**Background**

Small fabrication shops want to laser-weld brackets, frames and tanks in short runs, but have no automation staff. They order from our catalogue and do their own upkeep. They need a six-axis laser welding robot arm with a two-axis positioner that turns and tilts the work. We plan 200 sets a year. Controller cabinet, laser source and wire reel are supplied separately.

**Goals**

- Reach 1,455 mm to the wrist centre. Payload 10 kg, its centre up to 80 mm ahead of the tool flange and 50 mm off its axis.
- Positioner load 200 kg, its centre up to 150 mm above the table and 50 mm off its turning axis. Tilt at least 80° either way; table at least one full turn.
- Base swing at least 150° either way.
- At least 150°/s on the three main axes, 180°/s on the wrist and 60°/s on the positioner.
- Repeatability ±0.08 mm at the tool.
- Filler wire of 1.2 mm at 5 m/min.
- No homing run after a power cut.
- If a main axis overruns at full speed, the arm is held, and the shop can repair the damage itself.
- The cables that flex with the base swing can be replaced with the arm standing.

**Constraints**

- Tool flange to ISO 9409-1-40-4-M6. It carries a 3 kW wobble head of 1.3 kg, whose foot takes four M4 screws at 36 × 56 mm.
- Supply 380 V, protection IP65; spatter and grinding dust.
- Arm at most 200 kg, positioner at most 130 kg, for a small workshop hoist.
- Positioner at most 900 mm long, table top at most 650 mm high, for loading by hand crane.
- Both stand on a concrete floor and may be anchored.
- Catalogue price near €25,000 for arm and positioner.

---

**What the reach costs at the shoulder**

I start with the arm stretched level. With J2 170 mm out from J1, a 635 mm lower arm, and the wrist centre 630 mm along and 160 mm above J3, the reach is 170 + 635 + √(630² + 160²) = 1,455 mm. Each kilogram at the wrist then costs J2 1.285 × 9.81 = 12.6 N m. With estimated masses of 36 kg for the lower arm, 14 for the elbow, 11 for the forearm, 3 for the wrist and 2 for the feeder, plus the 10 kg load, J2 holds about 500 N m.

A parallel link would move the J3 motor down to the shoulder, and a spring balancer would relieve J2. Both add joints, mass and cost, and a stock 600 N m reducer already carries the load. So I use a plain serial arm. The lower arm is one-sided, with its inner face 90 mm beside the middle plane. A forked arm would be stiffer sideways, but needs a second bearing at each joint and shuts in the motors.

The lower arm is ductile iron. In aluminium the same section would bend about 2.4 times as much (70 against 170 GPa), and its mass sits near the shoulder. Beyond J3 weight counts for more, so elbow, forearm and wrist housing are A356. Base and turret are iron.

**Drives, axis by axis**

The price decides the drive family. Two cycloidal frame sizes serve five axes, and one type of 200 W motor serves all three wrist axes.

- J1 carries no gravity load. With the masses above, the stretched arm has roughly 70 kg m². The motor gives 4 × 121 = 484 N m, about 390 after losses, which reaches 169°/s in 70 × 2.95 / 390 = 0.5 s, rotor inertia aside.
- J2 needs 500 N m and is rated at 600. The reducer sets that limit, since the motor gives 7.7 × 121 = 932 N m before losses. Peak is 1,500 N m. Twelve M10 screws on a 96 mm circle, at about 50 kN each and friction 0.15, hold 4,300 N m.
- J3 needs about 170 N m and has 230.
- J4 and J5 each see 98 N × 0.187 m = 18 N m from the load, about 20 with the wrist. They have 35 and 28.
- J6 sees 98 × 0.05 = 5 N m and has 16.

Angular bearings in the cycloidal reducers and crossed rollers in the strain wave units carry the tilting moments. A 60 × 78 ball bearing supports the wrist on the side away from the J5 unit.

**Motors away from the wrist**

Motors on J5 and J6 themselves would be simple, but would widen the wrist and load J2. I lay both across the forearm and run belts along its two sides. J6 continues through a cross shaft and mitre gears. In return, J5 turns the flange by a fiftieth of its own angle, and the controller must take that out.

J4 has a hollow shaft with a 29 mm bore. A sleeve in it, which turns only with the forearm, protects the four wrist leads, which twist up to 190° either way.

The feeder stands on the elbow. On the flange it would eat payload; on the floor it would push wire through a much longer liner. The laser head's own lead runs outside, where it can loop freely.

**A cable that follows the base**

A hollow J1 reducer would let the cables pass up the middle, but it is dearer and pushes the motor aside. I keep the solid reducer with its motor upright on the axis. The cables run round it: three 12 mm leads lie in a ring trough inside the base at radii of 112, 125 and 138 mm. They turn back in a half circle that rolls as the turret swings ±167°. A shelf carries part of the upper run.

The loom unplugs at a hatch on the turret and comes out through the connector box, with the arm standing. A lithium cell on a small board in the base keeps the turn counts of the arm's six encoders; cell and holder are not in the model yet. The positioner's encoders need theirs in the cabinet.

**Stops that are meant to bend**

A rubber buffer cannot absorb a full-speed overrun in this space, and a rigid stop would pass the full blow to a casting. J1 and J2 therefore have 22 mm pins of S355 in polyurethane sleeves, struck 24 mm from the seat. With 345 MPa, the grade's minimum above 16 mm, the plastic moment is 21.96³ / 6 × 345 = 609 N m, so a pin yields at 25 kN. I estimate 370 J for J1 and 390 J for J2, which bends a pin of minimum yield strength by about 37°. J3 has a 16 mm pin, which is meant to give way before the elbow's aluminium lugs do. It yields at 15.96³ / 6 × 355 / 18 = 13,400 N; the lugs' stress under the strongest pin, and J3's energy, must still be worked out. A bent pin is drawn and replaced.

**The positioner**

The table top lies 114 mm above the tilt axis. Fully tilted, the load asks 200 × 9.81 × √(0.264² + 0.05²) = 527 N m, and cradle and table add about 24. The tilt drive gives 4.8 × 153 = 734 N m, about 580 after losses. The turn drive sees 98 N m and has 230; it is the J3 set again, which saves a size.

The tilt motor sits in line with its axis. A right-angle stage would shorten the positioner, but 803 mm over covers and screw heads already fits. A ball bearing carries the far end of the cradle. Its housing has clearance on its screws and lines up before they are tightened, so the welded frame needs only one precise bore.

The tilted load hangs 264 mm out, but the feet stand only 143 mm from the middle. That overturns with 1,962 × 0.121 = 237 N m against about 160 from the positioner's own weight. Four M12 floor anchors are therefore essential.

**Making 200 a year**

Sand castings suit the curved, hollow arm pieces: patterns pay back at 200 a year, die-casting tools would not. They need 3 mm of stock on machined faces, mostly 1.5° of draft, and openings for the cores. The positioner is flat, so it is laser-cut plate, welded, with the reducer seats bored afterwards. Most covers are sheet or small castings. Most round parts are turned, and gaskets are cut from sheet. Servos, reducers, belts, mitre gears, bearings, seals, connectors, feeder and laser head are bought.

**Assembly and service**

The J1 loom goes into the open trough first. The turret comes down with its reducer and is screwed from below, then the J1 motor drops in from above. J2, lower arm and elbow follow. The forearm slides into the elbow with the J4 unit and is screwed from the rear. Then come the wrist, its motors and belts, the arm's cables and the covers. Feeder and torch go on last. Slotted motor plates tension the belts. Couplings in the elbow's neck let each wrist lead be changed alone.

**Check against the brief**

- Reach: met, 1,455 mm.
- Payload, 10 kg: static torques are within the ratings on estimated masses; to be tested.
- Table load, 200 kg: 551 of 580 N m, a thin margin that rests on estimated losses; to be tested. If they exceed a quarter, the tilt motor must grow.
- Travel: met. Swing ±167°, tilt ±90°, table ±360°, against 150°, 80° and one turn.
- Speed: drives are set for 169°/s on the main axes, at least 220 on the wrist and 70 on the positioner; to be tested under load.
- Repeatability: to be tested.
- Wire: 5.6 m/min from the roll speed; to be tested.
- No homing run: absolute encoders and the cells are to provide for it; the arm's cell and holder must be added to the model, then it is to be tested.
- Overrun: J3's energy and the stress in its lugs are to be worked out; then to be tested, first with pins of minimum strength.
- Base cables replaced with the arm standing: hatch, trough and connector box are laid out for it; to be tested.
- Tool flange: met. The pin hole is reamed to 6 H7, as the standard asks, and retaining compound holds the dowel. A hole of 5.98 mm would grip the dowel by itself, but is 0.02 mm under the standard's least size. The other sizes follow it: four M6 on a 40 mm circle, a 50 mm rim and a 25 mm recess.
- Head foot: met, four M4 screws at 36 × 56 mm.
- Supply: met, 380 V.
- IP65: to be tested, on arm and positioner. The positioner's covers only keep off spatter. Both its motors and their mated plugs are therefore rated IP65, and its socket IP67, so that nothing live relies on the covers. Before its release tests must show that dust and water stay out, also at the far bearing's own seals, and that the motors stay cool enough. Trial welds must show whether the arm's outside leads need sleeves against spatter.
- Mass: estimated at 165 kg for the arm and 115 for the positioner; to be weighed.
- Positioner size: met, 803 of 900 mm long and 564 of 650 mm high.
- Floor: both are anchored, the arm with four M16 and the positioner with four M12; their hold in the concrete is to be worked out.
- Price: not costed; quotes for the parts must show before release whether €25,000 can be kept. Shared drives, the solid J1 reducer, sand castings and plate serve it.

Some weak spots stay open. Wrist and positioner have only software limits; whether J4 and the tilt need hard stops to save their leads must be settled before release. With the fibre plugged in, J5 is cut to 80° up and 105° down wherever J6 turns the fibre toward the forearm. The wrist leads pass inside the J4 belt, so changing that belt means parting their couplings.

design.py (build123d, millimetres) builds the pieces and their assembly, and ends with product, the parts list, where each made piece names the folder of its shop programs. Its other words: bodies: what moves as one, the first standing still; joins: how the copies of a body hold; joints: a tree, each at 0 in the pose drawn; couples: gears, screws, belts and cables; cables: drawn only; order: each copy with the way it comes from, and how far; show: about six seconds of the product at work; stands: false if it is held, hung or bolted down; mounted: what a wall, door or bench holds; yearly: how many are made in a year; spec: the ratings, loads, sizes and flows of such a product; turn: leaves its place by turning; drives: what moves each axis; tools: tool points with their payload. Part 1 of 6:

FILE: design.py
"""Six-axis laser welding arm of 1,455 mm reach, with its two-axis positioner."""

import math
from bisect import bisect
from collections import namedtuple
from functools import cache
from itertools import accumulate

from build123d import *


# ---------------------------------------------------------------- Axes and pose
SHOULDER_OUT, SHOULDER_UP = 170, 405  # J2 from the foot's centre
ARM_LENGTH = 635  # J2 to J3
ELBOW_UP = 160  # J3 to the J4 line
FOREARM_LENGTH = 630  # along the J4 line to the wrist centre
FLANGE_OUT = 100  # wrist centre to the tool flange
ARM_SIDE = 90  # the lower arm's inner face, beside the middle plane
SWING, LEAN, DROOP, NOD = 90, 2.5, 14, 16  # J1, lower arm from upright, forearm below level, J5
POSITIONER_AT, TILT_UP = (1067, -47, 0), 450
# The controller's limits, from its zero: lower arm upright, forearm level. They are the arm's own, and clear the bare head.
# With the fibre plugged in, the controller's tool zone ends J5 at -80 and 105 wherever J6 turns the fibre toward the forearm.
TRAVEL = {"J1": (-167, 167), "J2": (-85, 120), "J3": (-80, 150), "J4": (-190, 190), "J5": (-105, 130), "J6": (-360, 360), "tilt": (-90, 90), "turn": (-360, 360)}
OVERRUN = 3  # from the limits of J2 and J3 to their hard stops
ZERO_MARK = (3, 3)  # a pair of drilled dots meets at the zero of each axis: they tell the motor's turn, and its encoder tells the rest

# ---------------------------------------------------------------- Fasteners and fits
Thread = namedtuple("Thread", "pitch drill clear head key")
METRIC = {3: Thread(0.5, 2.5, 3.4, 5.5, 2.5), 4: Thread(0.7, 3.3, 4.5, 7, 3), 5: Thread(0.8, 4.2, 5.5, 8.5, 4), 6: Thread(1, 5, 6.6, 10, 5),
          8: Thread(1.25, 6.8, 9, 13, 6), 10: Thread(1.5, 8.5, 11, 16, 8), 12: Thread(1.75, 10.2, 13.5, 18, 10), 16: Thread(2, 14, 18, 24, 14)}
DRILL_POINT = 140
PLAY = 0.04  # off the diameter of a pilot that centres
GRIP = 0.02  # interference of the small dowels and of the bearings' inner rings, half of it on the 6900s; the outer rings slide in their seats
LEAD = 0.8  # lead-in of seats and pilots
STOCK = 3  # on the faces of castings that are machined
EDGE_BREAK, CAST_BREAK = 0.5, 1  # on the cut edges that a hand meets: of plates, and where a machined face runs out into a cast one
DRAFT, RIDGE_DRAFT = 1.5, 1.1
GASKET_SHEET, GASKET = 1, 0.8  # as cut, and as squeezed
SET_SCREW, BONDED_SEAL, WASHER, O_RING_GROOVE = 5, 1, 1.6, (2, 3.4)
DOWEL, SMALL_DOWEL, DOWEL_SLIP = (6, 12), (3, 8), 0.03
KEY, KEY_SEAT, KEY_ROOM, PULLEY_KEY, GEAR_KEY = 3, 1.8, 1.4, (16, 3.5), (10, 21)  # DIN 6885 A 3 x 3, its depth in shaft and hub, and each key's length and middle
V_RING_WIDE = 8  # form L, as fitted
Bolts = namedtuple("Bolts", "size length grip spots")  # grip: from under the head to the tapped face


def ring(circle, count, start=0):
    return tuple((circle / 2 * math.cos(a), circle / 2 * math.sin(a)) for a in (math.radians(start + 360 * k / count) for k in range(count)))


def grid(across, along, x=0, y=0):
    return tuple((x + i * across / 2, y + k * along / 2) for i, k in ((1, 1), (-1, 1), (-1, -1), (1, -1)))


def polar(radius, angle):
    return ring(2 * radius, 1, angle)[0]


# ---------------------------------------------------------------- Bought drives
# Cycloidal reducers: z = 0 is the face that the case seats on, the output looks along +z.
Cycloid = namedtuple("Cycloid", "outer flange pilot back hub reach spigot wall sleeve seal case out")
LARGE = Cycloid(190, 18, 158, 28, 128, 44, 4, 18, 35, 52, Bolts(8, 35, 18, ring(174, 12, 15)), Bolts(10, 35, 18, ring(96, 12, 15)))
SMALL = Cycloid(133, 14, 110, 24, 90, 38, 4, 16, 30, 47, Bolts(6, 30, 14, ring(122, 12, 15)), Bolts(8, 25, 12, ring(66, 8, 22.5)))
GEAR_LONG = 22
GEAR_BOLT = Bolts(6, 35, GEAR_LONG + BONDED_SEAL, ((0, 0),))
GREASE_PLUG, GREASE_PITCH = 10, 1  # grease goes in beside the motor, and out at the middle of the output
CYCLOID_RATIO, TILT_RATIO, GREASE_ROOM, SEAL_WIDTH, PORT = 121, 153, 2, 7, 18
# Servo motors: z = 0 is the flange's face, the shaft looks along +z. Lengths: stator, brake, encoder. Plugs: x, height, z, diameter.
Servo = namedtuple("Servo", "flange lengths pilot pilot_high shaft shaft_length key rotor bolts plugs")
SERVO_130 = Servo(130, (120, 40, 30), 110, 5, 22, 45, 6, (72, 50), Bolts(8, 20, 12, ring(145, 4, 45)), ((0, 100, -90, 32), (0, 72, -175, 24)))
SERVO_SHORT = Servo(130, (94, 30, 25), 110, 5, 22, 45, 6, (72, 32), Bolts(8, 25, 14, ring(145, 4, 45)), ((0, 84, -70, 24), (0, 66, -137, 20)))
SERVO_110 = Servo(110, (120, 40, 30), 95, 5, 19, 45, 6, (60, 60), Bolts(8, 20, 12, ring(130, 4, 45)), ((0, 88, -105, 30), (0, 62, -177, 24)))
SERVO_80 = Servo(80, (80, 32, 23), 70, 3, 19, 35, 6, (42, 45), Bolts(6, 16, 8, ring(90, 4, 45)), ((0, 54, -62, 18), (0, 44, -124, 16)))
SERVO_60 = Servo(60, (48, 22, 20), 50, 3, 14, 25, 5, (30, 28), Bolts(5, 12, 7, ring(70, 4, 45)), ((9, 29, -80, 12), (-9, 29, -80, 12)))
# Strain wave units: fixed and turning face along their axis.
J4_UNIT_AT, J4_UNIT_LENGTH, J4_UNIT_OUTER, J4_UNIT_PILOT, J4_UNIT_FLANGE = 116, 45, 110, 88, 12
J4_SHAFT, J4_SHAFT_BORE = 36, 29
J4_FIXED_BOLTS, J4_TURNING_BOLTS = Bolts(5, 20, 12, ring(72, 12, 15)), Bolts(4, 20, J4_UNIT_FLANGE, ring(100, 12, 15))
J5_UNIT_SEAT, J5_UNIT_FACE, J5_UNIT_OUTER, J5_UNIT_PILOT, J5_UNIT_HUB = 54, 36, 88, 70, 50
J5_CASE_BOLTS, J5_OUT_BOLTS = Bolts(4, 14, 6, ring(79, 8, 22.5)), Bolts(5, 16, 9, ring(32, 8, 22.5))
J6_UNIT_SEAT, J6_UNIT_BACK, J6_UNIT_FACE, J6_UNIT_OUTER, J6_UNIT_PILOT, J6_UNIT_RECESS = 68, 42, 84, 80, 62, 40
J6_CASE_BOLTS, J6_OUT_BOLTS = Bolts(4, 16, 8, ring(72, 8, 22.5)), Bolts(3, 12, 6, ring(56.5, 12, 15))
J4_RATIO, J5_RATIO, J6_RATIO, INPUT_SHAFT = 50, 100, 50, 10
# Belts: HTD 5M, 9 wide. Teeth of the motor's pulley, of the driven pulley and of the belt.
BELT_PITCH, BELT_WIDTH, BELT_LAND, BELT_BACK, BELT_TOOTH = 5, 9, 0.57, 1.2, 1.5
J4_BELT, J5_BELT, J6_BELT = (25, 40, 68), (20, 20, 107), (25, 20, 148)
PULLEY_FACE, PULLEY_RIM, PULLEY_HUB = 10, 1, 7
BELT_SIDE, J4_BELT_AT = 70.5, 85  # middle of the belts
MITRE_MODULE, MITRE_TEETH, MITRE_FACE, MITRE_BACK, MITRE_HUB, MITRE_SHIM = 1.5, 20, 6, 28, 24, (16, 3)
TILT_MOTOR_TURN = 165  # its plugs look down, and its corners lie between the reducer's screws


def belt_span(belt):
    """Centre distance at which a belt is tight."""
    first, second, teeth = belt
    free = BELT_PITCH * (teeth - (first + second) / 2)
    return (free + math.sqrt(free**2 - 8 * (BELT_PITCH * (first - second) / 2 / math.pi) ** 2)) / 4


def motor_face(unit):
    return unit.back + GREASE_ROOM + unit.wall


def grease_inlet(servo):
    return 0, servo.flange / 2 + 8


# ---------------------------------------------------------------- Base: its rear is -x
BASE_RADIUS, BASE_HIGH, BASE_WALL, BASE_DECK = 169, 197, 9, 170
COLUMN, TROUGH_FLOOR = (100, 80), 20  # the column carries J1 and stands on the machined foot: its radii at foot and top; the harness rolls in the trough round it
TRUNK, TRUNK_RADII, TRUNK_BOW = 12, (112, 125, 138), 318  # three leads, and the angle at which their loop turns back when J1 is at zero
SHELF, SHELF_THICK, SHELF_RAMP, SHELF_FACE = (70, 225), 8, (18, 7), 292  # between these angles, which the bow never reaches, a machined shelf carries the loop's upper run
TRUNK_PAD, TRUNK_CLIP, TRUNK_CLIP_UP, TRUNK_CLIP_BOLTS = (68, 84), (26, 16, 23), 72, Bolts(5, 10, 1, ((0, 22), (0, -6)))  # two clips hold the loop's fixed end on the column; a driver reaches them past the earth ear
MOUTH, MOUTH_UP = (132, 80), 68  # the opening between connector box and trough
RIM_SPIGOT, RIM_BORE, RIM_TOP, SKIRT_BORE = 310, 296, BASE_HIGH + 5, 329  # a V-ring on the rim's spigot runs on a machined face inside the turret's skirt
FOOT_HIGH, FOOT_CORNER, FOOT_WAIST, FOOT_ROUND = 20, 192, 172, 44
ANCHORS, ANCHOR_HOLE, ANCHOR_FACE = grid(280, 280), 18, 34
FOOT_DOWELS, FOOT_DOWEL = grid(336, 224), 12  # their pilot holes clamp the casting for milling
DRAIN, POCKET_DRAINS = 8, ((101, 32), (101, 52), (533, 32), (533, 47))  # of the lower arm; they also clamp the casting for milling
NOSE_WIDTH, NOSE_BOTTOM, NOSE_TOP, NOSE_WALL = 180, 28, 172, 8  # the connector box
NOSE_FACE_AT, NOSE_SLANT, NOSE_FACE, NOSE_WINDOW = (-306, 98), 17, (168, 106), (136, 74)
PANEL = 4
PANEL_BOLTS = Bolts(5, 12, PANEL + GASKET, (*grid(152, 90), (0, 45), (0, -45)))
Socket = namedtuple("Socket", "shell flange back long bolts contacts")  # back, long: what passes the plate; contacts: diameter and places
POWER_SOCKET = Socket(44.5, 50.8, 40, 30, Bolts(3, 8, 3 + GASKET, grid(39.7, 39.7)), ((2.4, ring(9, 4)), (1.6, ring(30, 12) + ring(19, 6, 15))))  # MIL-DTL-5015 28-11, over a gasket
SIGNAL_SOCKET = Socket(30, 36.5, 30, 16, Bolts(3, 8, 3 + GASKET, grid(29.4, 29.4)), ((1, ring(21, 20) + ring(14, 14) + ring(7, 6) + ((0, 0),)),))  # MIL-DTL-26482 20-41, over a gasket
EARTH_EAR, EARTH_DEEP, EARTH_FACE, EARTH_BOLT, TERMINAL = (23, -33), 8, 15, Bolts(5, 10, 0.8, ((0, 0),)), (17, 3.2)
PANEL_SOCKETS, PANEL_EARTH, BOND_BOLT = ((POWER_SOCKET, (-28, -16)), (SIGNAL_SOCKET, (48, -15))), (8, -4), EARTH_BOLT._replace(length=8)
BOARD, BOARD_AT, BOARD_THICK, BOARD_POST, BATTERY_OUTLET = (120, 30), (0, 20), 1.6, 8, (32, 27)
CELL_AT, CELL_HOLE, CELL_HOLES = 4, 2.6, ((-2.75, -6), (-49.25, 6))  # AA holder Keystone 2460, from its plus pin
BOARD_BOLTS, BOARD_POST_SIZE = Bolts(3, 6, BOARD_THICK, grid(112, 20)), (3, BOARD_POST, PANEL)
GROMMET, GROMMET_BORE = 20, 17  # the holes that cables pass in the positioner
GLAND_LARGE, GLAND_SMALL, GLAND_PITCH, GLAND_THREAD, GLAND_HEXAGON = 32, 25, 1.5, 10, 5
CONDUIT, HEAD_CONDUIT, CLIP_UP = 28, 21, 18.5  # corrugated, with bores of 23 and 16.5
HEAD_LEAD, HEAD_CONDUIT_TAIL = 5, 20  # the head's conduit ends so far behind its clip's screw, at a grommet that grips the lead
HEAD_LEAD_BOW = 270  # the lead bows out so far beside the elbow: J4 winds this slack round the forearm
GREASE_PORT_AT, GREASE_PORT_UP, GREASE_TUBE, FITTING_LONG = (167.1, 135), 124, 6, 22  # radius and angle; a tube brings the J1 outlet here
TUBE_GROMMET_AT, TUBE_GROMMET_LONG = 87, 12  # it seals the tube in the column's wall
STOP_PIN, STOP_SEAT, STOP_LEVER, STOP_SLEEVE, STOP_BOSS = 22, 34, 24, 16, 44
STOP_OUT = STOP_LEVER + STOP_SLEEVE - 2
J1_STOP_POCKET, J1_STOP_FLOOR, J1_STOP_BLOCK = (28, 54), 153, (56, 76)  # room for the pin to bend, and the iron round its seat
BUFFER, J1_STOP_RADIUS, J1_LUG, J1_LUG_ROOT = 30, 186, 30, 70

# ---------------------------------------------------------------- Turret
SKIRT_BOTTOM, SKIRT_RADIUS, TURRET_WALL, WELL_FLOOR, WELL = 200, 170, 10, 275, 116
WELL_CORNER = 16  # it passes the corners of the J1 motor's flange and the heads of its screws
WELL_DRAIN, WELL_DRAIN_AT, WELL_DRAIN_LONG = 10, (12, -92, WELL_FLOOR + 7), 36  # through the foot of the shoulder
J1_SEAT_UP = BASE_DECK + LARGE.reach
SUMP_DRAIN_OUT, SUMP_DRAIN_LONG, SUMP_DRAIN_FACE, SUMP_DRAIN_SINK = 114, 44, 10, 0.5  # it empties the gap round the J1 motor's flange to the far side, from just under the adapter's face
ADAPTER_BOLTS, ADAPTER_O_RING = Bolts(6, 16, 8 + BONDED_SEAL, (*grid(44, 132), (69, 0), (-69, 0))), 4.2
HOUSING_RADIUS, HOUSING_FAR, MOTOR_RECESS = 112, 32, 176
J2_SEAT_SIDE = 48
# Rows along z: height, rear and front, near and far side.
SHOULDER_ROWS = [(236, -128, 140, -100, 96), (262, -108, 132, -90, 84), (285, -90, 130, -85, 72), (320, -68, 140, -85, 56), (360, -38, 150, -84, 40),
                 (400, -4, 150, -82, 30), (440, 36, 150, -70, 26), (466, 78, 150, -46, 22)]
J2_STOP_RADIUS, J2_STOP_ANGLE, J2_LUG = 119, 28, (96, 128, 48)  # the lug's inner and outer radius, and the length of its rib
MARK_LUG, MARK_LUG_OUT, EYE_UP, EYE_BOSS, EYE_BOLT = -44, 176, SHOULDER_UP + 119, 28, Bolts(12, 20, 0, ((SHOULDER_OUT, 0),))
GAUGE_UP, GAUGE_BOLT = 226, Bolts(6, 8, 0, ((0, 0),))  # over the zero mark, for the gauge that sets J1
BRACKET_FROM, BRACKET_TO, BRACKET_WIDTH, BRACKET_TOP, BRACKET_LOW, BRACKET_SHEET = -208, -93, 116, 268, 213, 3
HATCH, HATCH_AT, HATCH_PAD, HATCH_UP = (44, 76, 10), -127, (68, 102, 14), BRACKET_TOP - BRACKET_SHEET - GASKET  # it passes over the whole trough as J1 turns, and the splitter shuts it
HATCH_STEP = HATCH_AT + HATCH_PAD[0] / 2 + 5  # where the milled seat of the hatch ends
SPLITTER, SPLITTER_FLANGE, SPLITTER_SOCKET, LOOM_PLUG = (46, 36), 6, (34, 70, 4), (34, 54, 30)
SPLITTER_BOLTS, LOOM_PLUG_BOLTS = Bolts(5, 20, SPLITTER_FLANGE + BRACKET_SHEET + 2 * GASKET, (*ring(56, 2), *ring(88, 2, 90))), Bolts(3, 8, 3, ring(62, 2, 90))
BRACKET_TONGUE, HOSE_CLAMP_HOLES = HATCH_PAD[1] / 2, ((-191, 20), (-191, -20))  # M5, for the clamp of the laser source's hoses

# ---------------------------------------------------------------- Lower arm: x from J2 to J3, y to the rear, z outward
ARM_PARTING, ARM_WALL, J2_HUB, J3_HUB = 42, 8, 91, 67
ARM_ROWS = [(-J2_HUB, -91, 93, 4, 96), (45, -85, 104, 4, 97), (100, -64, 113, 4, 97), (170, -45, 118, 4, 96), (230, -33, 119, 4, 95), (290, -24, 119, 5, 94),
            (350, -18, 116, 6, 93), (410, -14, 109, 7, 92), (460, -16, 102, 8, 92), (515, -26, 94, 10, 92), (570, -50, 83, 12, 92), (610, -65, 73, 12, 91), (ARM_LENGTH + J3_HUB, -67, 67, 12, 90)]
ARM_CREASE = [(60, 0.87), (150, 0.82), (250, 0.72), (340, 0.62), (400, 0.53), (465, 0.41), (530, 0.28), (590, 0.16)]  # share of the way from front to rear
J2_POCKET, J3_POCKET = (((0, 0), 66), ((90, 41), 26)), (((ARM_LENGTH, 0), 50), ((545, 40), 22))
J2_FACE, J3_FACE = 2, 10  # where the reducers' outputs bear
ARM_PADS, ARM_PAD_TOP, ARM_BOSS = ((469, 62), (177, 59)), 98, (527, -24)
POCKET_RIBS, RIB_WIDTH, RIB_TOP, HARNESS_LINE, CLIP_REACH, CLIP_BOLTS = (76, 559), 32, 42, 43, 25, Bolts(5, 12, 2, ((0, 0),))
J3_STOP_RADIUS, J3_STOP_ANGLE, J3_LUG = 84, -30, (64, 98, 43)
J3_PIN, J3_PIN_SEAT, J3_LEVER = 16, 24, 18  # the J3 stop pin is thinner, so that it bends before the elbow's aluminium lugs yield
J3_PIN_OUT, J3_LUG_SIDE = J3_LEVER + STOP_SLEEVE - 2, ARM_SIDE + J3_FACE - J3_LEVER

# ---------------------------------------------------------------- Elbow: J3 is the y axis, x runs along the forearm
J3_SEAT_SIDE, J3_BARREL, J3_MOTOR_ROOM = ARM_SIDE + J3_FACE - SMALL.reach, 72, 58
J4_BARREL, J4_ROOM, ELBOW_REAR, ELBOW_FRONT, ELBOW_WALL = 67, 58, 104, 205, 7
SIDE_BOX_OUT, SIDE_BOX_HIGH, SIDE_BOX_FRONT, SIDE_BOX_CHAMFER, SIDE_BOX_DRAFT = 128, 114, 203, 22, 1
# Rows up the neck, which rises at NECK_RISE: along, lower and upper edge, near and far side.
NECK_RISE = 45
NECK_ROWS = [(-12, -70, -20, -50, 12), (20, -83, -8, -57, 20), (55, -90, -4, -58, 32), (92, -93, -6, -58, 42), (130, -93, -3, -58, 46), (165, -90, -6, -56, 48), (200, -80, -14, -50, 46), (222, -60, -30, -30, 30)]
FEEDER_PAD_UP, FEEDER_PAD_BOLTS = ELBOW_UP + 71, Bolts(6, 12, 5, grid(36, 30, 150))
NECK_GLAND, NECK_GLAND_NEAR, NECK_GLAND_BOSS = (118, 56), 62, 46
NECK_HATCH, NECK_HATCH_AT, NECK_HATCH_FAR, NECK_WINDOW, NECK_COVER = 84, (122, 54), 50, 60, 5  # over the couplings of the harness
NECK_COVER_BOLTS, COUPLING = Bolts(4, 12, NECK_COVER + GASKET, ring(72, 4)), (10, 11, 26)
J4_CABLE_HOLE, J4_CABLE_BORE, LOOM = (-44, 39), 19, 11.6
LOOM_GUIDE, LOOM_GUIDE_OUT, LOOM_GUIDE_BEND, LOOM_GUIDE_SLIT, LOOM_GUIDE_SPIGOT = (17, 14), 41.5, 21, 5.2, 14  # it leads the wrist's loom round the J4 belt
LOOM_GUIDE_BOLT = Bolts(4, 12, 4, ((-28, 47),))
SIDE_COVER, SIDE_COVER_REAR, SIDE_WINDOW = 5, 79, (66, 76)
SIDE_COVER_BOLTS = Bolts(4, 12, SIDE_COVER + GASKET - 2, ((112, 47), (188, 47), (112, -47), (176, -47)))
REAR_COVER, REAR_COVER_WALL, REAR_DOME, REAR_DOME_AT = 32, 4, (45, 23), (-30, 11)
REAR_COVER_BOLTS = Bolts(4, 40, GASKET + REAR_COVER - 2, ((-110, 51.5), (-110, -51.5), (-72, 51.5), (-10, -60), (53, 30)))
MOTOR_WINDOW, MOTOR_PLATE, J4_PLATE_LONG, MOTOR_PLATE_THICK, PLATE_SLOT = 66, (92, 60), 90, 5, 4
PLATE_BOLTS = Bolts(4, 12, MOTOR_PLATE_THICK, grid(78, 28))

# ---------------------------------------------------------------- Forearm: x is the J4 axis
HUB_FROM, COLLAR_FROM, COLLAR_RADIUS, BEAM_FROM = J4_UNIT_AT + J4_UNIT_LENGTH, 213, 64, 250
BEAM_TOP, BEAM_BOTTOM = ((BEAM_FROM, 88), (400, 96), (620, 53)), ((370, 0), (490, -14), (610, -62))  # two arcs
LOBE, FORK_GAP, CROTCH = 66, 44, 467
BEAM_SIDE, WEB_SIDE, PLATE_SIDE, BEAM_RIM, BEAM_WALL = 65, 52, 50, 9, 7
SCOOP_FROM, SCOOP_TO = 240, 308
COVER_SIDE, COVER_WALL, COVER_ROUND = 83, 4.5, 9
WRIST_MOTOR_UP = 46
J5_MOTOR_AT, J6_MOTOR_AT = (FOREARM_LENGTH - math.sqrt(belt_span(b) ** 2 - WRIST_MOTOR_UP**2) for b in (J5_BELT, J6_BELT))
CLAMP_HOLE, CLAMP_HOLES = 8, [(x + side * 42, WRIST_MOTOR_UP) for x in (J5_MOTOR_AT, J6_MOTOR_AT) for side in (1, -1)]  # for milling
LOW_COVER_BOLTS = ((322, 7), (382, 7), (498, -9))  # on slim bosses, under the J6 belt
COVER_BOLTS = Bolts(4, 20, 12, ((262, 13), (263, 68), (369, 85), (480, 76), (570, 58), (548, -20), *((FOREARM_LENGTH + x, z) for x, z in ring(110, 4)[:2] + ring(110, 4)[3:]), *LOW_COVER_BOLTS))
HOSE_CLIP_AT = (365, 0, 96.8)  # on the crest of the beam
CAP, CAP_THICK, CAP_EYE, CAP_BOLTS = 100, 7, 68, Bolts(3, 8, GASKET + 3.5, ring(80, 3, 60))
SLEEVE, SLEEVE_BORE, SLEEVE_HEAD, SLEEVE_FROM = 27, 23, (42, 8), 77

# ---------------------------------------------------------------- Wrist: x is the J6 axis, y the J5 axis
WRIST_SIDE, WRIST_HUB, WRIST_NOSE, WRIST_BORE = 42, 40, 41, 42
SUPPORT_BEARING, SHAFT_BEARING = (60, 78, 10), (10, 22, 6)  # 6812 and 6900
TRUNNION_FROM, TRUNNION_TO, RETAINER = 29, 57, (66, 20, 3)
TRUNNION_BOLTS = Bolts(4, 25, TRUNNION_TO - WRIST_SIDE + RETAINER[2], ring(51, 4, 45))
SHAFT_END, SHAFT_COLLAR, SHAFT_FLAT = 83.5, 13, 0.5
TOOL_COLLAR, TOOL_FLANGE, TOOL_RECESS, TOOL_PIN = 62.5, 50, (25, 6), (6, (-20, 0))  # ISO 9409-1-40-4-M6
TOOL_BOLTS = Bolts(6, 16, 8, ring(40, 4, 45))

# ---------------------------------------------------------------- Torch: x is level, from the middle of the tool flange
TORCH_ADAPTER, TORCH_ARM_THICK, TORCH_ARM_HIGH, HEAD_PLATE_AT, HEAD_PLATE, HEAD_PLATE_UP = 56, 15, 40, 50, (8, 66, 66), -40
TORCH_ARM_BOLTS, HEAD_PLATE_BOLTS = Bolts(4, 16, 7.5, ((-7, 0), (7, 0))), Bolts(4, 12, 3.5, ((25, 0), (-4, 0)))
HEAD_BOLTS, NOZZLE_AT = Bolts(4, 14, 6, grid(36, 56, 4)), (143, -208)
TORCH_ARM_PINS, HEAD_PLATE_PINS, HEAD_PINS = ((14.5, 0), (-14.5, 0)), ((17, 0), (4, 0)), ((4, 28), (4, -28))  # they keep the tool point when the head is refitted
WIRE, LINER, GUIDE_LEAN, GUIDE_TURN, GUIDE_FROM, GUIDE_TO = 1.2, 5, 35, 110, 16, 95  # the wire's guide aims at the focus from behind the nozzle

# ---------------------------------------------------------------- Wire feeder, on the elbow's pad
FEEDER_AT, FEEDER_PLATE, FEEDER_ROLLERS, FEEDER_MOTOR = 134, (96, 76, 5), 52, (26, 50)
FEEDER_BOLTS, FEEDER_MOTOR_BOLTS = Bolts(5, 12, 7, ((-39, -15), (-21, -15))), Bolts(4, 40, 32, ring(44, 2))

# ---------------------------------------------------------------- Positioner: x is the tilt axis
FRAME_LENGTH, FRAME_WIDTH, FRAME_BOTTOM, SIDE_PLATE, SIDE_TOP = 490, 224, 55, 8, 502
NOTCH_TOP, NOTCH_FOOT, NOTCH_BOTTOM, NOTCH_ROUND = 230, 134, 125, 60
DRIVE_PLATE, IDLER_PLATE, FLOOR_PLATE, TILT_SEAT_DEEP = 20, 12, 8, 1
LEAD_CLIPS, LEAD_CLIP_REACH, LEAD_UP, FRAME_EARTH, WINDOW_EARTH = Bolts(5, 8, 1, ((115, 81), (-115, 81))), 13, 70, 68, (0, 30.5)
LEAD_CLIP = (9.2, LEAD_UP - FRAME_BOTTOM - FLOOR_PLATE, LEAD_CLIP_REACH)
FLOOR_OPENING = 170  # the turn drive and its box come in through it
# Four M12 floor anchors draw the frame down on its feet; the tilt drive's peak torque pulls on each with 3.4 kN at most.
FRAME_ANCHORS_APART, FRAME_ANCHOR_HOLE = 160, 14
FOOT_BAR, FOOT_BAR_AT, FEET_APART, GUSSET, GUSSET_APART = (68, 336, 16), 199, 286, (38, 40, 8), 48
FOOT_BASE, FOOT_STUD_TOP = 60, 86
WINDOW, WINDOW_UP, WINDOW_BOLTS = (64, 70), 185, Bolts(5, 12, 4, grid(80, 86))
SOCKET_SPACER = (50, 16)  # it brings the socket's thread out of the window, where a hand can turn the plug's nut
HOOD_RADIUS, HOOD_LENGTH, HOOD_BOTTOM, COVER_SHEET = 101, 226, 336, 2
HOOD_FLANGE, HOOD_BOLTS = 5, Bolts(5, 20, 14, ((86, -102), (-86, -102), (90, -62), (-90, -62)))
HOOD_CABLE_HOLE = ((-62, -92), GROMMET)
CRADLE_BOTTOM, CRADLE_THICK, CRADLE_WIDTH, CRADLE_FLOOR = 508, 25, 190, 5
DRIVE_CHEEK, IDLER_CHEEK, IDLER_CHEEK_AT, CHEEK_GUSSETS, CHEEK_CHAMFER = (20, 75), (15, 56), -208, (62, 46), 15
TABLE, TABLE_THICK, TABLE_STOCK, TABLE_RECESS, TABLE_HOLES, TABLE_EYE = 370, 16, 4, 3, (65, 100, 135), ((-62, 60), 36)
BOX, BOX_BOTTOM, BOX_FLANGE, BOX_BOLTS = 160, 260, 5, Bolts(5, 30, CRADLE_THICK, grid(132, 132))
BOX_CABLE_HOLE = ((46, CRADLE_BOTTOM - GROMMET / 2 - 1.5), GROMMET)
IDLER_BEARING, IDLER_BORE, IDLER_FLANGE, IDLER_SEAT, IDLER_FLOAT = (35, 62, 14), 20, (68, 8), 80, 3  # 6007, which floats in its housing
IDLER_SHIFT, IDLER_HOUSING_FLANGE = 1.5, 10  # the housing has this play on its screws: it lines up on the bearing before they are tightened
IDLER_BOLTS, IDLER_HOUSING_BOLTS = Bolts(6, 20, IDLER_FLANGE[1], ring(55, 6)), Bolts(6, 20, IDLER_HOUSING_FLANGE + WASHER, ring(92, 4, 45))
IDLER_COVER, IDLER_COVER_ROUND, IDLER_POST, IDLER_COVER_BOLTS = 155, 8, 80, Bolts(5, 10, COVER_SHEET, ring(126, 3, 90))
IDLER_CABLE_HOLE, IDLER_POST_SIZE = ((0, -64), GROMMET), (5, IDLER_POST, 8)


# ---------------------------------------------------------------- Seats: planes that look out of the face which they name
def facing(origin, way, x=None):
    return Plane(origin, x_dir=x or ((0, 0, 1) if way[0] else (1, 0, 0)), z_dir=way)


def flipped(seat, down=0):
    """The face that lies so far under a seat and looks the other way."""
    return Plane(seat.origin - seat.z_dir * down, x_dir=seat.x_dir, z_dir=-seat.z_dir)


UP, DOWN, NEAR, FAR, FORE, AFT = (0, 0, 1), (0, 0, -1), (0, -1, 0), (0, 1, 0), (1, 0, 0), (-1, 0, 0)
NOSE_SEAT = facing((NOSE_FACE_AT[0], 0, NOSE_FACE_AT[1]), (-math.cos(math.radians(NOSE_SLANT)), 0, math.sin(math.radians(NOSE_SLANT))), NEAR)
EARTH_SEAT = Plane(NOSE_SEAT.from_local_coords((*EARTH_EAR, -EARTH_DEEP)), NOSE_SEAT.x_dir, NOSE_SEAT.z_dir)
GREASE_PORT_SEAT = facing((*polar(*GREASE_PORT_AT), GREASE_PORT_UP), (*polar(1, GREASE_PORT_AT[1]), 0))
PANEL_EARTH_SEAT, WINDOW_EARTH_SEAT = facing((*PANEL_EARTH, 0), DOWN), facing((*WINDOW_EARTH, WINDOW_BOLTS.grip), UP, FAR)
TRUNK_CLIP_SEAT, J1_STOP_SEAT = facing((-COLUMN[0], 0, TRUNK_CLIP_UP), AFT), facing((-J1_STOP_RADIUS, 0, J1_STOP_FLOOR), UP)
HATCH_SEAT, V_RING_SEAT = facing((HATCH_AT, 0, HATCH_UP), UP), facing((0, 0, BASE_HIGH + V_RING_WIDE), DOWN)
J1_SEAT = facing((0, 0, J1_SEAT_UP), DOWN)
J2_SEAT = facing((SHOULDER_OUT, -J2_SEAT_SIDE, SHOULDER_UP), NEAR)
J3_SEAT = facing((0, -J3_SEAT_SIDE, 0), NEAR)
ARM_J2_SEAT, ARM_J3_SEAT = facing((0, 0, J2_FACE), DOWN), facing((ARM_LENGTH, 0, J3_FACE), DOWN)
ELBOW_REAR_SEAT = facing((ELBOW_REAR, 0, ELBOW_UP), AFT, FAR)
J4_SEAT = facing((J4_UNIT_AT, 0, ELBOW_UP), FORE)
SIDE_SEAT = facing((0, -SIDE_BOX_OUT, ELBOW_UP), NEAR)
HUB_SEAT, HOSE_CLIP_SEAT = facing((HUB_FROM, 0, 0), AFT), facing(HOSE_CLIP_AT, UP, FAR)
TILT_SEAT = facing((FRAME_LENGTH / 2 - TILT_SEAT_DEEP + LARGE.flange, 0, TILT_UP), AFT, NEAR)
TURN_SEAT = facing((0, 0, CRADLE_BOTTOM + CRADLE_FLOOR), UP)


# ================================================================ Features
def outline(plane, corners):
    """A closed sketch through corners (x, y) or (x, y, radius)."""
    with BuildSketch(plane) as sketch:
        Polygon(*[corner[:2] for corner in corners], align=None)
        for x, y, radius in (corner for corner in corners if len(corner) > 2):
            fillet(sketch.vertices().sort_by_distance((x, y, 0))[0], radius)
    return sketch.sketch


def panel(plane, width, height, radius=0, at=(0, 0), turn=0):
    with BuildSketch(plane) as sketch:
        with Locations(at):
            RectangleRounded(width, height, radius, rotation=turn) if radius else Rectangle(width, height, rotation=turn)
    return sketch.sketch


def disc(diameter):
    with BuildSketch() as sketch:
        Circle(diameter / 2)
    return sketch.sketch


def teardrop(plane, big, small):
    """Two circles (centre, radius) and the tangents between them."""
    (a, ra), (b, rb) = big, small
    a, b = Vector(a), Vector(b)
    way = (b - a).normalized()
    left, right = (way.rotate(Axis.Z, side * math.degrees(math.acos((ra - rb) / (b - a).length))) for side in (1, -1))
    with BuildSketch(plane) as sketch:
        with BuildLine():
            ThreePointArc(a + left * ra, a - way * ra, a + right * ra)
            Line(a + right * ra, b + right * rb)
            ThreePointArc(b + right * rb, b + way * rb, b + left * rb)
            Line(b + left * rb, a + left * ra)
        make_face()
    return sketch.sketch


def turned(seat, profile, mode=Mode.ADD):
    """A profile of (radius, height) turned about the seat's normal."""
    revolve(outline(Plane(seat.origin, seat.x_dir, -seat.y_dir), profile), Axis(seat.origin, seat.z_dir), mode=mode)


def rod(seat, diameter, low, high, spots=((0, 0),), mode=Mode.ADD):
    with Locations(seat.offset(low)), Locations(*spots):
        Cylinder(diameter / 2, high - low, align=(Align.CENTER, Align.CENTER, Align.MIN), mode=mode)


def boss(seat, diameter, low, high, spots=((0, 0),), mode=Mode.ADD):
    """A cast round that has its diameter at the top, and draft down from there."""
    with Locations(seat.offset(low)), Locations(*spots):
        Cone(diameter / 2 + drawn(high - low), diameter / 2, high - low, align=(Align.CENTER, Align.CENTER, Align.MIN), mode=mode)


def drawn(height, draft=DRAFT):
    return height * math.tan(math.radians(draft))


def ridged(seat, pull, size):
    """Draft for a cast face that lies along the pull: it falls away from the parting, through the seat, to both sides."""
    drop = size * math.tan(math.radians(RIDGE_DRAFT))
    extrude(outline(Plane(seat.origin, pull, Vector(pull).cross(seat.z_dir)), [(-size, -drop), (0, 0), (size, -drop), (size, 1), (-size, 1)]), size, both=True, mode=Mode.SUBTRACT)


def faced(seat, diameter, spots=((0, 0),), above=15):
    rod(seat, diameter, 0, above, spots, Mode.SUBTRACT)


def milled(floor, above=15):
    """All that stands over a sketch."""
    extrude(floor, above, mode=Mode.SUBTRACT)


def broken(seat, face, size=EDGE_BREAK):
    """Chamfers the edges round a face that lies on the seat."""
    rim = Compound(face.edges())
    level = [edge for edge in edges() if all(abs(seat.to_local_coords(edge @ t).Z) < 0.01 for t in (0, 0.5, 1))]
    chamfer([edge for edge in level if all(rim.distance_to(edge @ t) < 0.01 for t in (0, 0.5, 1))], size)


def cut_face(skin, sketch):
    """The face that machining leaves of a casting, in the sketch's plane."""
    return skin.intersect(sketch).faces().sort_by(SortBy.AREA)[-1]


def run_out(seat, spots):
    """Where the chamfer mill, whose point runs 1 beside the edge, begins and ends."""
    with Locations(seat.offset(-CAST_BREAK - 1)), Locations(*spots):
        Cone(0.02, CAST_BREAK + 2.02, CAST_BREAK + 2, align=(Align.CENTER, Align.CENTER, Align.MIN), mode=Mode.SUBTRACT)


def cast_chamfer(edge=0, above=1):
    """The section of what a chamfer takes from an edge at x = edge, and from the stock above it."""
    return [(edge - CAST_BREAK - above, above), (edge + 1, above), (edge + 1, -CAST_BREAK - 1)]


def relief(edge, high):
    """The section of a cast trough along a seat that is sunk by so much: the cutter runs out in it, and leaves a blunt edge."""
    return [(edge - 0.5, 0.5), (edge + high, high + 1), (edge - high - 1, high + 1)]


def rim_broken(seat, diameter, start=0, sweep=360):
    """Chamfers the rim of a round cast boss whose machined top is the seat."""
    plane = Plane(seat.origin, seat.from_local_coords(polar(1, start)) - seat.origin, seat.z_dir)
    revolve(outline(Plane(plane.origin, plane.x_dir, -plane.y_dir), cast_chamfer(diameter / 2)), Axis(seat.origin, seat.z_dir), sweep, mode=Mode.SUBTRACT)
    if sweep < 360:
        run_out(plane, [polar(diameter / 2 + 1, angle) for angle in (0, sweep)])


def beside(start, end):
    """The ends of the line that lies 1 to the left."""
    way = (Vector(end) - Vector(start)).normalized()
    return [(x - way.Y, y + way.X) for x, y in (start, end)]


def edge_broken(seat, start, end):
    """Chamfers a straight cast edge that has the machined face on its right."""
    origin, far, left = (seat.from_local_coords(at) for at in (start, end, beside(start, end)[0]))
    extrude(outline(Plane(origin, left - origin, far - origin), cast_chamfer()), (far - origin).length, far - origin, mode=Mode.SUBTRACT)
    run_out(seat, beside(start, end))


def countersunk(seat, diameter, spots=((0, 0),)):
    """Breaks the mouths of holes of that diameter."""
    with Locations(seat.offset(-2 * EDGE_BREAK)), Locations(*spots):
        Cone(diameter / 2 - EDGE_BREAK, diameter / 2 + 2 * EDGE_BREAK, 3 * EDGE_BREAK, align=(Align.CENTER, Align.CENTER, Align.MIN), mode=Mode.SUBTRACT)


def break_both_faces(plate):
    """All cut edges that a plate on XY has so far."""
    under, *_, over = plate.faces().filter_by(Plane.XY).sort_by(Axis.Z)
    for face, way in ((under, DOWN), (over, UP)):
        broken(facing((0, 0, face.center().Z), way), face)


def pierced(seat, diameter, depth, spots=((0, 0),)):
    """Holes that the laser cuts."""
    rod(seat, diameter, -depth, 0, spots, Mode.SUBTRACT)


def reamed(seat, diameter, depth, spots):
    rod(seat, diameter, -depth, 0, spots, Mode.SUBTRACT)


def pinned(seat, spots):
    """Blind reamed holes that grip half of a small dowel."""
    r, deep, core = (SMALL_DOWEL[0] - GRIP) / 2, SMALL_DOWEL[1] / 2 + 1, SMALL_DOWEL[0] / 2 - 0.1
    for spot in spots:
        turned(seat.shift_origin(seat.from_local_coords(spot)), [(0, 0), (r, 0), (r, -deep), (core, -deep), (core, -deep - 0.5), (0, -deep - 0.5 - drill_tip(core))], Mode.SUBTRACT)


def pin_seat(seat, diameter, depth):
    """The blind reamed hole of a stop pin."""
    r = diameter / 2
    turned(seat, [(0, 0), (r + LEAD, 0), (r, -LEAD), (r, -depth), (0, -depth - 0.6 * r)], Mode.SUBTRACT)


def slotted(seat, long, wide, depth):
    """A closed slot along the seat's x, as wide as its cutter."""
    with BuildSketch(seat) as slot:
        SlotOverall(long, wide)
    extrude(slot.sketch, -depth, mode=Mode.SUBTRACT)


def key_seat(shaft, key, at=0):
    """In a shaft along z, a quarter turn from the flat of the set screw."""
    slotted(facing((0, shaft / 2, at + key[1]), FAR, UP), key[0], KEY, KEY_SEAT)


def marked(at, way):
    """One dot of a zero mark, in a face that looks that way."""
    r, deep = ZERO_MARK[0] / 2, ZERO_MARK[1]
    turned(facing(at, way), [(0, 1), (r, 1), (r, -deep), (0, -deep - 0.6 * r)], Mode.SUBTRACT)


def drill_tip(radius):
    return radius / math.tan(math.radians(DRILL_POINT / 2))


def past_end(radius):
    """Degrees from a buffer's middle, at the end of its range, to the face of its lug."""
    return OVERRUN + math.degrees(math.asin(BUFFER / 2 / radius))


def stop_lugs(seat, lug, radius, ends, high):
    """Two ribbed lugs; a buffer that swings on that radius between two angles meets their faces just past them."""
    inner, outer, long = lug
    corners = [(inner, 0), (outer, 0, 4), (outer - 2, long / 3, 12), (math.sqrt((inner + 22) ** 2 - long**2), long, 4), (math.sqrt(inner**2 - long**2), long)]
    for way, end in zip((-1, 1), sorted(ends)):
        face = end + way * past_end(radius)
        plane = Plane(seat.origin - seat.z_dir, seat.from_local_coords(polar(1, face)) - seat.origin, seat.z_dir)
        extrude(outline(plane, [(x, way * y, *r) for x, y, *r in corners[::way]]), high + 1, taper=DRAFT)


def fine_thread(seat, size, pitch, depth, spots):
    rod(seat, size, -depth, 0, spots, Mode.SUBTRACT)


def drilled(seat, diameter, depth, spots=((0, 0),)):
    rod(seat, diameter, -depth, 0, spots, Mode.SUBTRACT)


def bored(seat, diameter, depth, lead=LEAD):
    """A seat with its lead-in."""
    turned(seat, [(0, 0), (diameter / 2 + lead, 0), (diameter / 2, -lead), (diameter / 2, -depth), (0, -depth)], Mode.SUBTRACT)


def cleared(seat, bolts, depth=None, sink=0):
    """Clearance holes under the heads, which bear on the seat; sink: a counterbore so high."""
    drilled(seat, METRIC[bolts.size].clear, depth or bolts.grip, bolts.spots)
    if sink:
        faced(seat, METRIC[bolts.size].head + 1, bolts.spots, sink)


def thread_depth(bolts):
    return math.ceil(bolts.length - bolts.grip + 1.5 * METRIC[bolts.size].pitch)


@cache
def tapped_hole(size, depth):
    core, floor = METRIC[size].drill / 2, depth + 2 * METRIC[size].pitch
    with BuildPart() as hole:
        turned(Plane.XY, [(0, 0), (size / 2, 0), (size / 2, -depth), (core, -depth), (core, -floor), (0, -floor - drill_tip(core))])
    return hole.part


def tapped(seat, bolts, through=0):
    """Blind threads for the screws, or threads through a wall so thick."""
    if through:
        rod(seat, bolts.size, -through, 0, bolts.spots, Mode.SUBTRACT)
    else:
        hole = tapped_hole(bolts.size, thread_depth(bolts))
        with Locations(seat), Locations(*bolts.spots):
            add(hole, mode=Mode.SUBTRACT)


def hexagon(seat, across, depth, mode=Mode.ADD):
    with BuildSketch(seat) as sketch:
        RegularPolygon(across / 2, 6, major_radius=False)
    extrude(sketch.sketch, depth, mode=mode)


def gear_room(seat, unit):
    """Pilot bore of a cycloidal reducer, with the seal's seat and the input gear's way under it."""
    bored(seat, unit.pilot, unit.back + GREASE_ROOM)
    seal_seat(seat.offset(-unit.back - GREASE_ROOM), unit)


def motor_seat(seat, unit, servo):
    """The motor's threads are blind, so that no grease passes them."""
    tapped(seat, servo.bolts)
    fine_thread(seat, GREASE_PLUG, GREASE_PITCH, unit.wall, [grease_inlet(servo)])


def groove(root, rim, low, wide):
    turned(Plane.XY, [(root, low), (rim + 1, low), (rim + 1, low + wide), (root, low + wide)], Mode.SUBTRACT)


def seal_seat(seat, unit):
    bored(seat, unit.seal, SEAL_WIDTH + 0.5)
    drilled(seat, unit.sleeve + 5, unit.wall)


# ================================================================ Sculpted bodies
def section(x, y0, y1, z0, z1, full, mid, slope, crease):
    """The outline across X: y0 to y1 wide at the parting, z0 to z1 high; full 2 is an ellipse, 6 nearly square. crease: where the upper half has a ridge, and how high."""
    y, half, edges = (y0 + y1) / 2, (y1 - y0) / 2, []
    for high in (z1 - mid, z0 - mid):
        lean = min(slope * abs(high), 0.6 * half)
        turns = [k * math.pi / 400 for k in range(401)]
        rise = [abs(math.sin(t)) ** (2 / full) if 0 < k < 400 else 0 for k, t in enumerate(turns)]
        fine = [Vector(x, y - (half - lean * r) * math.copysign(abs(math.cos(t)) ** (2 / full), math.cos(t)), mid + high * r) for t, r in zip(turns, rise)]
        run = [0, *accumulate((b - a).length for a, b in zip(fine, fine[1:]))]
        share, ridge = crease if crease and high > 0 else (None, 0)

        def point(t):
            i = min(bisect(run, run[-1] * t) - 1, 399)
            lift = ridge * max(1 - abs(t - share) / min(share, 1 - share, 0.3), 0) ** 2 if ridge else 0
            return fine[i] + (fine[i + 1] - fine[i]) * ((run[-1] * t - run[i]) / (run[i + 1] - run[i])) + Vector(0, 0, lift)

        for a, b in ((0, share), (share, 1)) if share else ((0, 1),):
            ways = [Vector(0, lean, high) if a == 0 else point(a + 0.01) - point(a), Vector(0, lean, -high) if b == 1 else point(b) - point(b - 0.01)]
            edges.append(Edge.make_spline([point(a + (b - a) * k / 10) for k in range(11)], [w.normalized() * (run[-1] * (b - a) / 10) for w in ways], parameters=list(range(11)), scale=False))
    return Wire(edges)


def barrel_end(row, depth, mid):
    """Rows that close an end as a barrel about Z."""
    x, y0, y1, z0, z1 = row
    y, rows = (y0 + y1) / 2, []
    for f in (0.12, 0.2, 0.3, 0.4, 0.5, 0.6, 0.7, 0.8, 0.87, 0.93, 0.97, 0.99, 1):
        high = 1 - (1 - f) ** 4 * 1.3
        rows.append((x + depth * (1 - math.sqrt(1 - f * f)), y + (y0 - y) * f, y + (y1 - y) * f, mid + (z0 - mid) * high, mid + (z1 - mid) * high))
    return rows


def even(rows, count):
    """Rows at even steps, on curves that pass through the given ones and never overshoot them."""
    steps = [math.hypot(b[0] - a[0], max(abs(v - u) for u, v in zip(a[1:], b[1:]))) for a, b in zip(rows, rows[1:])]
    rates = [[(v - u) / h for u, v in zip(a, b)] for a, b, h in zip(rows, rows[1:], steps)]
    slopes = [rates[0], *([2 * p * q / (p + q) if p * q > 0 else 0 for p, q in zip(a, b)] for a, b in zip(rates, rates[1:])), rates[-1]]
    starts, out = [0, *accumulate(steps)], []
    for s in (i * starts[-1] / (count - 1) for i in range(count)):
        k = min(bisect(starts, s) - 1, len(steps) - 1)
        t, h = (s - starts[k]) / steps[k], steps[k]
        out.append([(1 + 2 * t) * (1 - t) ** 2 * a + t * (1 - t) ** 2 * h * p + t * t * (3 - 2 * t) * b + t * t * (t - 1) * h * q for a, b, p, q in zip(rows[k], rows[k + 1], slopes[k], slopes[k + 1])])
    return out


def lofted(rows, full, mid=0, wall=0, barrels=None, crease=None, at=Plane.XY, count=14):
    """A smooth solid along X through rows (x, y0, y1, z0, z1), with draft from the parting at z = mid; with wall, the room inside it."""
    rows = [(x, y0 + wall, y1 - wall, z0 + wall, z1 - wall) for x, y0, y1, z0, z1 in rows]
    if barrels:
        rows = [*barrel_end(rows[0], barrels[0], mid), *rows[1:-1], *barrel_end(rows[-1], -barrels[1], mid)[::-1]]
    rows, wires = even(rows, count), []
    for k, row in enumerate(rows):
        a, b = rows[max(k - 1, 0)], rows[min(k + 1, count - 1)]
        steep = min(math.hypot(1, max(abs(b[1] - a[1]), abs(b[2] - a[2])) / (b[0] - a[0])), 4)
        wires.append(at * section(*row, full, mid, drawn(steep), crease and crease(row[0])))
    return Solid.make_loft(wires)

# ================================================================ Base
def nose_side(inset=0):
    """Side view of the connector box."""
    low, high = (NOSE_SEAT.from_local_coords((0, way * (NOSE_FACE[1] / 2 + 3 - inset), STOCK - inset * 2)) for way in (-1, 1))
    return [(-140, 12 + 2 * inset), (-190, 12 + 2 * inset), (-250, NOSE_BOTTOM + inset, 20), (low.X, low.Z), (high.X, high.Z), (-250, NOSE_TOP - inset, 12), (-140, NOSE_TOP - inset)]


def nose_body(inset=0):
    with BuildPart() as nose:
        extrude(outline(Plane.XZ, nose_side(inset)), NOSE_WIDTH / 2 - inset, both=True)
        half = NOSE_WIDTH / 2 - inset
        extrude(outline(Plane.YZ, [(-half, 0), (half, 0), (half - drawn(NOSE_TOP), NOSE_TOP - inset, 8), (drawn(NOSE_TOP) - half, NOSE_TOP - inset, 8)]), -400, mode=Mode.INTERSECT)
    return nose.part


BASE_RIM, SHELF_UP = BASE_RADIUS - drawn(BASE_HIGH) * 0.7, BASE_DECK + LARGE.spigot
COLUMN_TOP = SHELF_UP + STOCK


@cache
def base_skin():
    nose = nose_body()
    with BuildPart() as base:
        corners = [c for k in range(4) for c in ((*polar(FOOT_CORNER * math.sqrt(2), 45 + 90 * k), FOOT_ROUND), (*polar(FOOT_WAIST, 90 + 90 * k), 400))]
        extrude(outline(Plane.XY.offset(-STOCK), corners), FOOT_HIGH + STOCK + 2, taper=2)
        fillet(base.faces().sort_by(Axis.Z)[-1].edges(), 3)
        turned(Plane.XY, [(0, 10), (BASE_RADIUS, 10), (BASE_RIM, RIM_TOP), (RIM_BORE / 2 - 2, RIM_TOP), (RIM_BORE / 2 - 8, COLUMN_TOP), (0, COLUMN_TOP)])
        add(nose - Solid.make_cylinder(BASE_RIM - 4, 300))
        for k in range(4):  # ribs to the anchors
            extrude(outline(Plane.XZ.rotated((0, 0, 45 + 90 * k)), [(160, 18), (180, 18), (170, 40), (160, 44)]), 6, both=True)
        for x, y in ANCHORS:
            turned(facing((x, y, FOOT_HIGH), UP), relief(ANCHOR_FACE / 2, 2), Mode.SUBTRACT)
    return base.part


@cache
def base_core():
    """The hollow of the column, with its print"""
    foot, under = COLUMN[0] - BASE_WALL + 1, BASE_DECK - LARGE.out.grip - STOCK
    with BuildPart() as core:
        turned(Plane.XY, [(0, -40), (foot - 2, -40), (foot, -STOCK), (COLUMN[1] - 7, under, 8), (0, under)])
    return core.part


def shelf():
    """It ties the column's top to the wall, and a ramp at each end leads the harness up"""
    (long, drop), low = SHELF_RAMP, SHELF_UP - SHELF_THICK
    with BuildPart() as deck:
        revolve(panel(Plane.XZ.rotated((0, 0, SHELF[0])), BASE_RADIUS - COLUMN[1] + 6, COLUMN_TOP - low, 0, ((BASE_RADIUS + COLUMN[1] - 6) / 2, (COLUMN_TOP + low) / 2)), Axis.Z, SHELF[1] - SHELF[0])
        for end, way in zip(SHELF, (1, -1)):
            across = Plane((0, 0, COLUMN_TOP), (*polar(1, end + 90), 0), (*polar(1, end), 0))
            extrude(outline(across, [(-way * long, -2 * drop), (2 * way * long, drop), (-way * long, drop)][::way]), BASE_RADIUS + 5, mode=Mode.SUBTRACT)
    return deck.part


@cache
def trough_core():
    """The ring room in which the harness follows J1, with its print"""
    wall, rim, top, deck = BASE_RIM - BASE_WALL, RIM_BORE / 2, RIM_TOP + 25, shelf()
    with BuildPart() as core:
        turned(Plane.XY, [(COLUMN[0], TROUGH_FLOOR, 8), (BASE_RADIUS - BASE_WALL, TROUGH_FLOOR, 8), (wall, BASE_HIGH - 10, 3), (rim, BASE_HIGH - 4), (rim, RIM_TOP), (rim - 1, top), (COLUMN[1] + 2, top), (COLUMN[1], COLUMN_TOP)])
        add(deck, mode=Mode.SUBTRACT)
        extrude(panel(TRUNK_CLIP_SEAT, TRUNK_PAD[1], TRUNK_PAD[0], 8, (TRUNK_PAD[1] / 2 - TRUNK_CLIP_UP, 0)), -25, mode=Mode.SUBTRACT)
    return core.part


@cache
def nose_core():
    """The room for plugs and battery, and its mouth into the trough"""
    room = nose_body(NOSE_WALL)
    with BuildPart() as core:
        add(room)
        extrude(panel(NOSE_SEAT, 240, 240), -18, mode=Mode.SUBTRACT)  # the flange for the plate's screws
        rod(Plane.XY, 2 * BASE_RADIUS, 0, 300, mode=Mode.SUBTRACT)
        extrude(panel(facing((-BASE_RADIUS - 6, 0, MOUTH_UP), FORE, FAR), *MOUTH, 14), 40)
        extrude(panel(Plane.XY.offset(MOUTH_UP + MOUTH[1] / 2), *J1_STOP_BLOCK, 14, (-J1_STOP_RADIUS, 0)), NOSE_TOP, mode=Mode.SUBTRACT)
        extrude(panel(NOSE_SEAT.offset(-24), *NOSE_WINDOW, 8), 40)
        rod(NOSE_SEAT, EARTH_FACE - 1, -26, STOCK - EARTH_DEEP, [EARTH_EAR], Mode.SUBTRACT)  # ear for the earth screw
    return core.part


def output_seat(seat, unit, grip=None):
    """Pilot, screw holes and grease port of what a reducer's output turns; the seat is the pilot's floor."""
    bored(seat.offset(unit.spigot), unit.hub, unit.spigot)
    drilled(seat, METRIC[unit.out.size].clear, grip or unit.out.grip, unit.out.spots)
    drilled(seat, PORT, grip or unit.out.grip)


def make_base():
    with BuildPart() as base:
        add(base_skin())
        add([base_core(), trough_core(), nose_core()], mode=Mode.SUBTRACT)
        faced(facing((0, 0, 0), DOWN), 900)
        faced(facing((0, 0, BASE_DECK - LARGE.out.grip), DOWN), 120)
        faced(Plane.XY.offset(SHELF_UP), SHELF_FACE, above=STOCK + 1)
        with BuildSketch(Plane.XY.offset(BASE_HIGH)) as shoulder:  # the V-ring sits here
            Circle(BASE_RADIUS + 8)
            Circle(RIM_SPIGOT / 2, mode=Mode.SUBTRACT)
        milled(shoulder.sketch)
        output_seat(Plane.XY.offset(BASE_DECK), LARGE)
        faced(Plane.XY.offset(FOOT_HIGH), ANCHOR_FACE, ANCHORS)
        drilled(Plane.XY.offset(FOOT_HIGH), ANCHOR_HOLE, FOOT_HIGH, ANCHORS)
        drilled(Plane.XY.offset(FOOT_HIGH + 2), FOOT_DOWEL, FOOT_HIGH + 2, FOOT_DOWELS)
        countersunk(Plane.XY.offset(FOOT_HIGH), ANCHOR_HOLE, ANCHORS)
        countersunk(Plane.XY.offset(FOOT_HIGH + 2), FOOT_DOWEL, FOOT_DOWELS)
        fine_thread(GREASE_PORT_SEAT, GREASE_PLUG, GREASE_PITCH, BASE_WALL + 2, [(0, 0)])
        drilled(GREASE_PORT_SEAT.offset(COLUMN[0] - GREASE_PORT_AT[0] - 5), DRAIN, 26)  # the grease tube passes the column
        tapped(TRUNK_CLIP_SEAT, TRUNK_CLIP_BOLTS)
        mark = Vector(MARK_LUG, -MARK_LUG_OUT).normalized()
        marked(mark * BASE_RIM + (0, 0, BASE_HIGH - 8), tuple(mark))  # J1
        milled(panel(J1_STOP_SEAT, *J1_STOP_POCKET, 12), NOSE_TOP + 2 - J1_STOP_FLOOR)
        pin_seat(J1_STOP_SEAT, STOP_PIN, STOP_SEAT)
        milled(panel(NOSE_SEAT, 330, 270))
        tapped(NOSE_SEAT, PANEL_BOLTS)
        faced(EARTH_SEAT, EARTH_FACE, above=EARTH_DEEP)
        tapped(EARTH_SEAT, EARTH_BOLT)
        for seat in (facing((0, 0, 0), DOWN), Plane.XY.offset(BASE_HIGH)):
            broken(seat, cut_face(base_skin(), panel(seat, 600, 600)), CAST_BREAK)
        flange = NOSE_SEAT.to_local_coords(cut_face(base_skin(), panel(NOSE_SEAT, 600, 600)))
        corners = sorted(((v.X, v.Y) for v in flange.vertices()), key=lambda at: math.atan2(*at) % math.tau)
        for start, end in zip(corners, corners[1:]):  # its top edge is blunt
            edge_broken(NOSE_SEAT, start, end)
    return base.part


# ================================================================ Turret
@cache
def turret_skin():
    shoulder = lofted(SHOULDER_ROWS, 4, at=Plane((0, 0, 0), UP, FAR))
    middle = J2_SEAT.offset(-J2_SEAT_SIDE)
    near, far = J2_SEAT_SIDE + STOCK, HOUSING_FAR
    ends = [90 - J2_STOP_ANGLE - end for end in TRAVEL["J2"]]
    track = [(0, 0), *(polar(2 * J2_STOP_RADIUS, angle) for angle in (90, max(ends) + past_end(J2_STOP_RADIUS) + 1))]
    with BuildPart() as turret:
        turned(Plane.XY, [(0, SKIRT_BOTTOM), (SKIRT_RADIUS - 2, SKIRT_BOTTOM), (SKIRT_RADIUS, SKIRT_BOTTOM + 2), (SKIRT_RADIUS, 232, 14), (142, 248, 30), (112, WELL_FLOOR - 1, 20), (0, WELL_FLOOR + 9)])
        add(shoulder)
        turned(middle, [(0, -far), (HOUSING_RADIUS - drawn(far), -far, 9), (HOUSING_RADIUS, 0), (HOUSING_RADIUS - drawn(near), near, 6), (0, near)])
        extrude(outline(middle.offset(near), track), ARM_SIDE - near, taper=-DRAFT, mode=Mode.SUBTRACT)  # the stop pin's way over the shoulder to the rear lug
        stop_lugs(middle, J2_LUG, J2_STOP_RADIUS, ends, ARM_SIDE + J2_FACE - STOP_LEVER)
        turned(middle, [(0, near), (LARGE.outer / 2 + 3, near), (LARGE.outer / 2 + 4.5, 100), (0, 100)], Mode.SUBTRACT)  # room for the reducer
        turned(middle, [(0, -STOCK), (MOTOR_RECESS / 2, -STOCK, 4), (MOTOR_RECESS / 2 + 4, -110), (0, -110)], Mode.SUBTRACT)  # room for the motor
        turned(middle, [(0, near - LARGE.back - GREASE_ROOM), (LARGE.pilot / 2 - STOCK - 1, near - LARGE.back - GREASE_ROOM, 3), (LARGE.pilot / 2 - STOCK + 0.5, near + 1), (0, near + 1)], Mode.SUBTRACT)  # gear room
        extrude(outline(Plane.XZ, [(160, 236), (160, SKIRT_BOTTOM), (172, SKIRT_BOTTOM), (173, J1_STOP_FLOOR + STOP_LEVER), (197, J1_STOP_FLOOR + STOP_LEVER, 3), (197, 224, 10)]), J1_LUG / 2, both=True, taper=DRAFT)  # J1 stop
        extrude(outline(Plane.XZ, [(150, 237), (150, SKIRT_BOTTOM + 1), (195, SKIRT_BOTTOM + 1, 4), (195, 223, 10)]), J1_LUG_ROOT / 2, both=True, taper=DRAFT)  # its root
        extrude(panel(facing((MARK_LUG, -150, 220), NEAR), 22, 36, 4), MARK_LUG_OUT - 150, taper=2)  # carries the zero mark
        boss(facing((SHOULDER_OUT, 0, SHOULDER_UP), UP), EYE_BOSS, HOUSING_RADIUS - 8, EYE_UP + STOCK - SHOULDER_UP)  # for a lifting eye
        turned(facing((SHOULDER_OUT, 0, EYE_UP), UP), cast_chamfer(EYE_BOSS / 2, STOCK + 1), Mode.SUBTRACT)
        pad = [(x, y, HATCH_PAD[2]) for x, y in grid(*HATCH_PAD[:2])]
        extrude(outline(HATCH_SEAT.offset(STOCK), [*pad[:2], (-HATCH_PAD[0] / 2 - drawn(HATCH_PAD[1] / 2), 0), *pad[2:]]), 226 - HATCH_UP - STOCK)  # pad of the hatch
    return turret.part
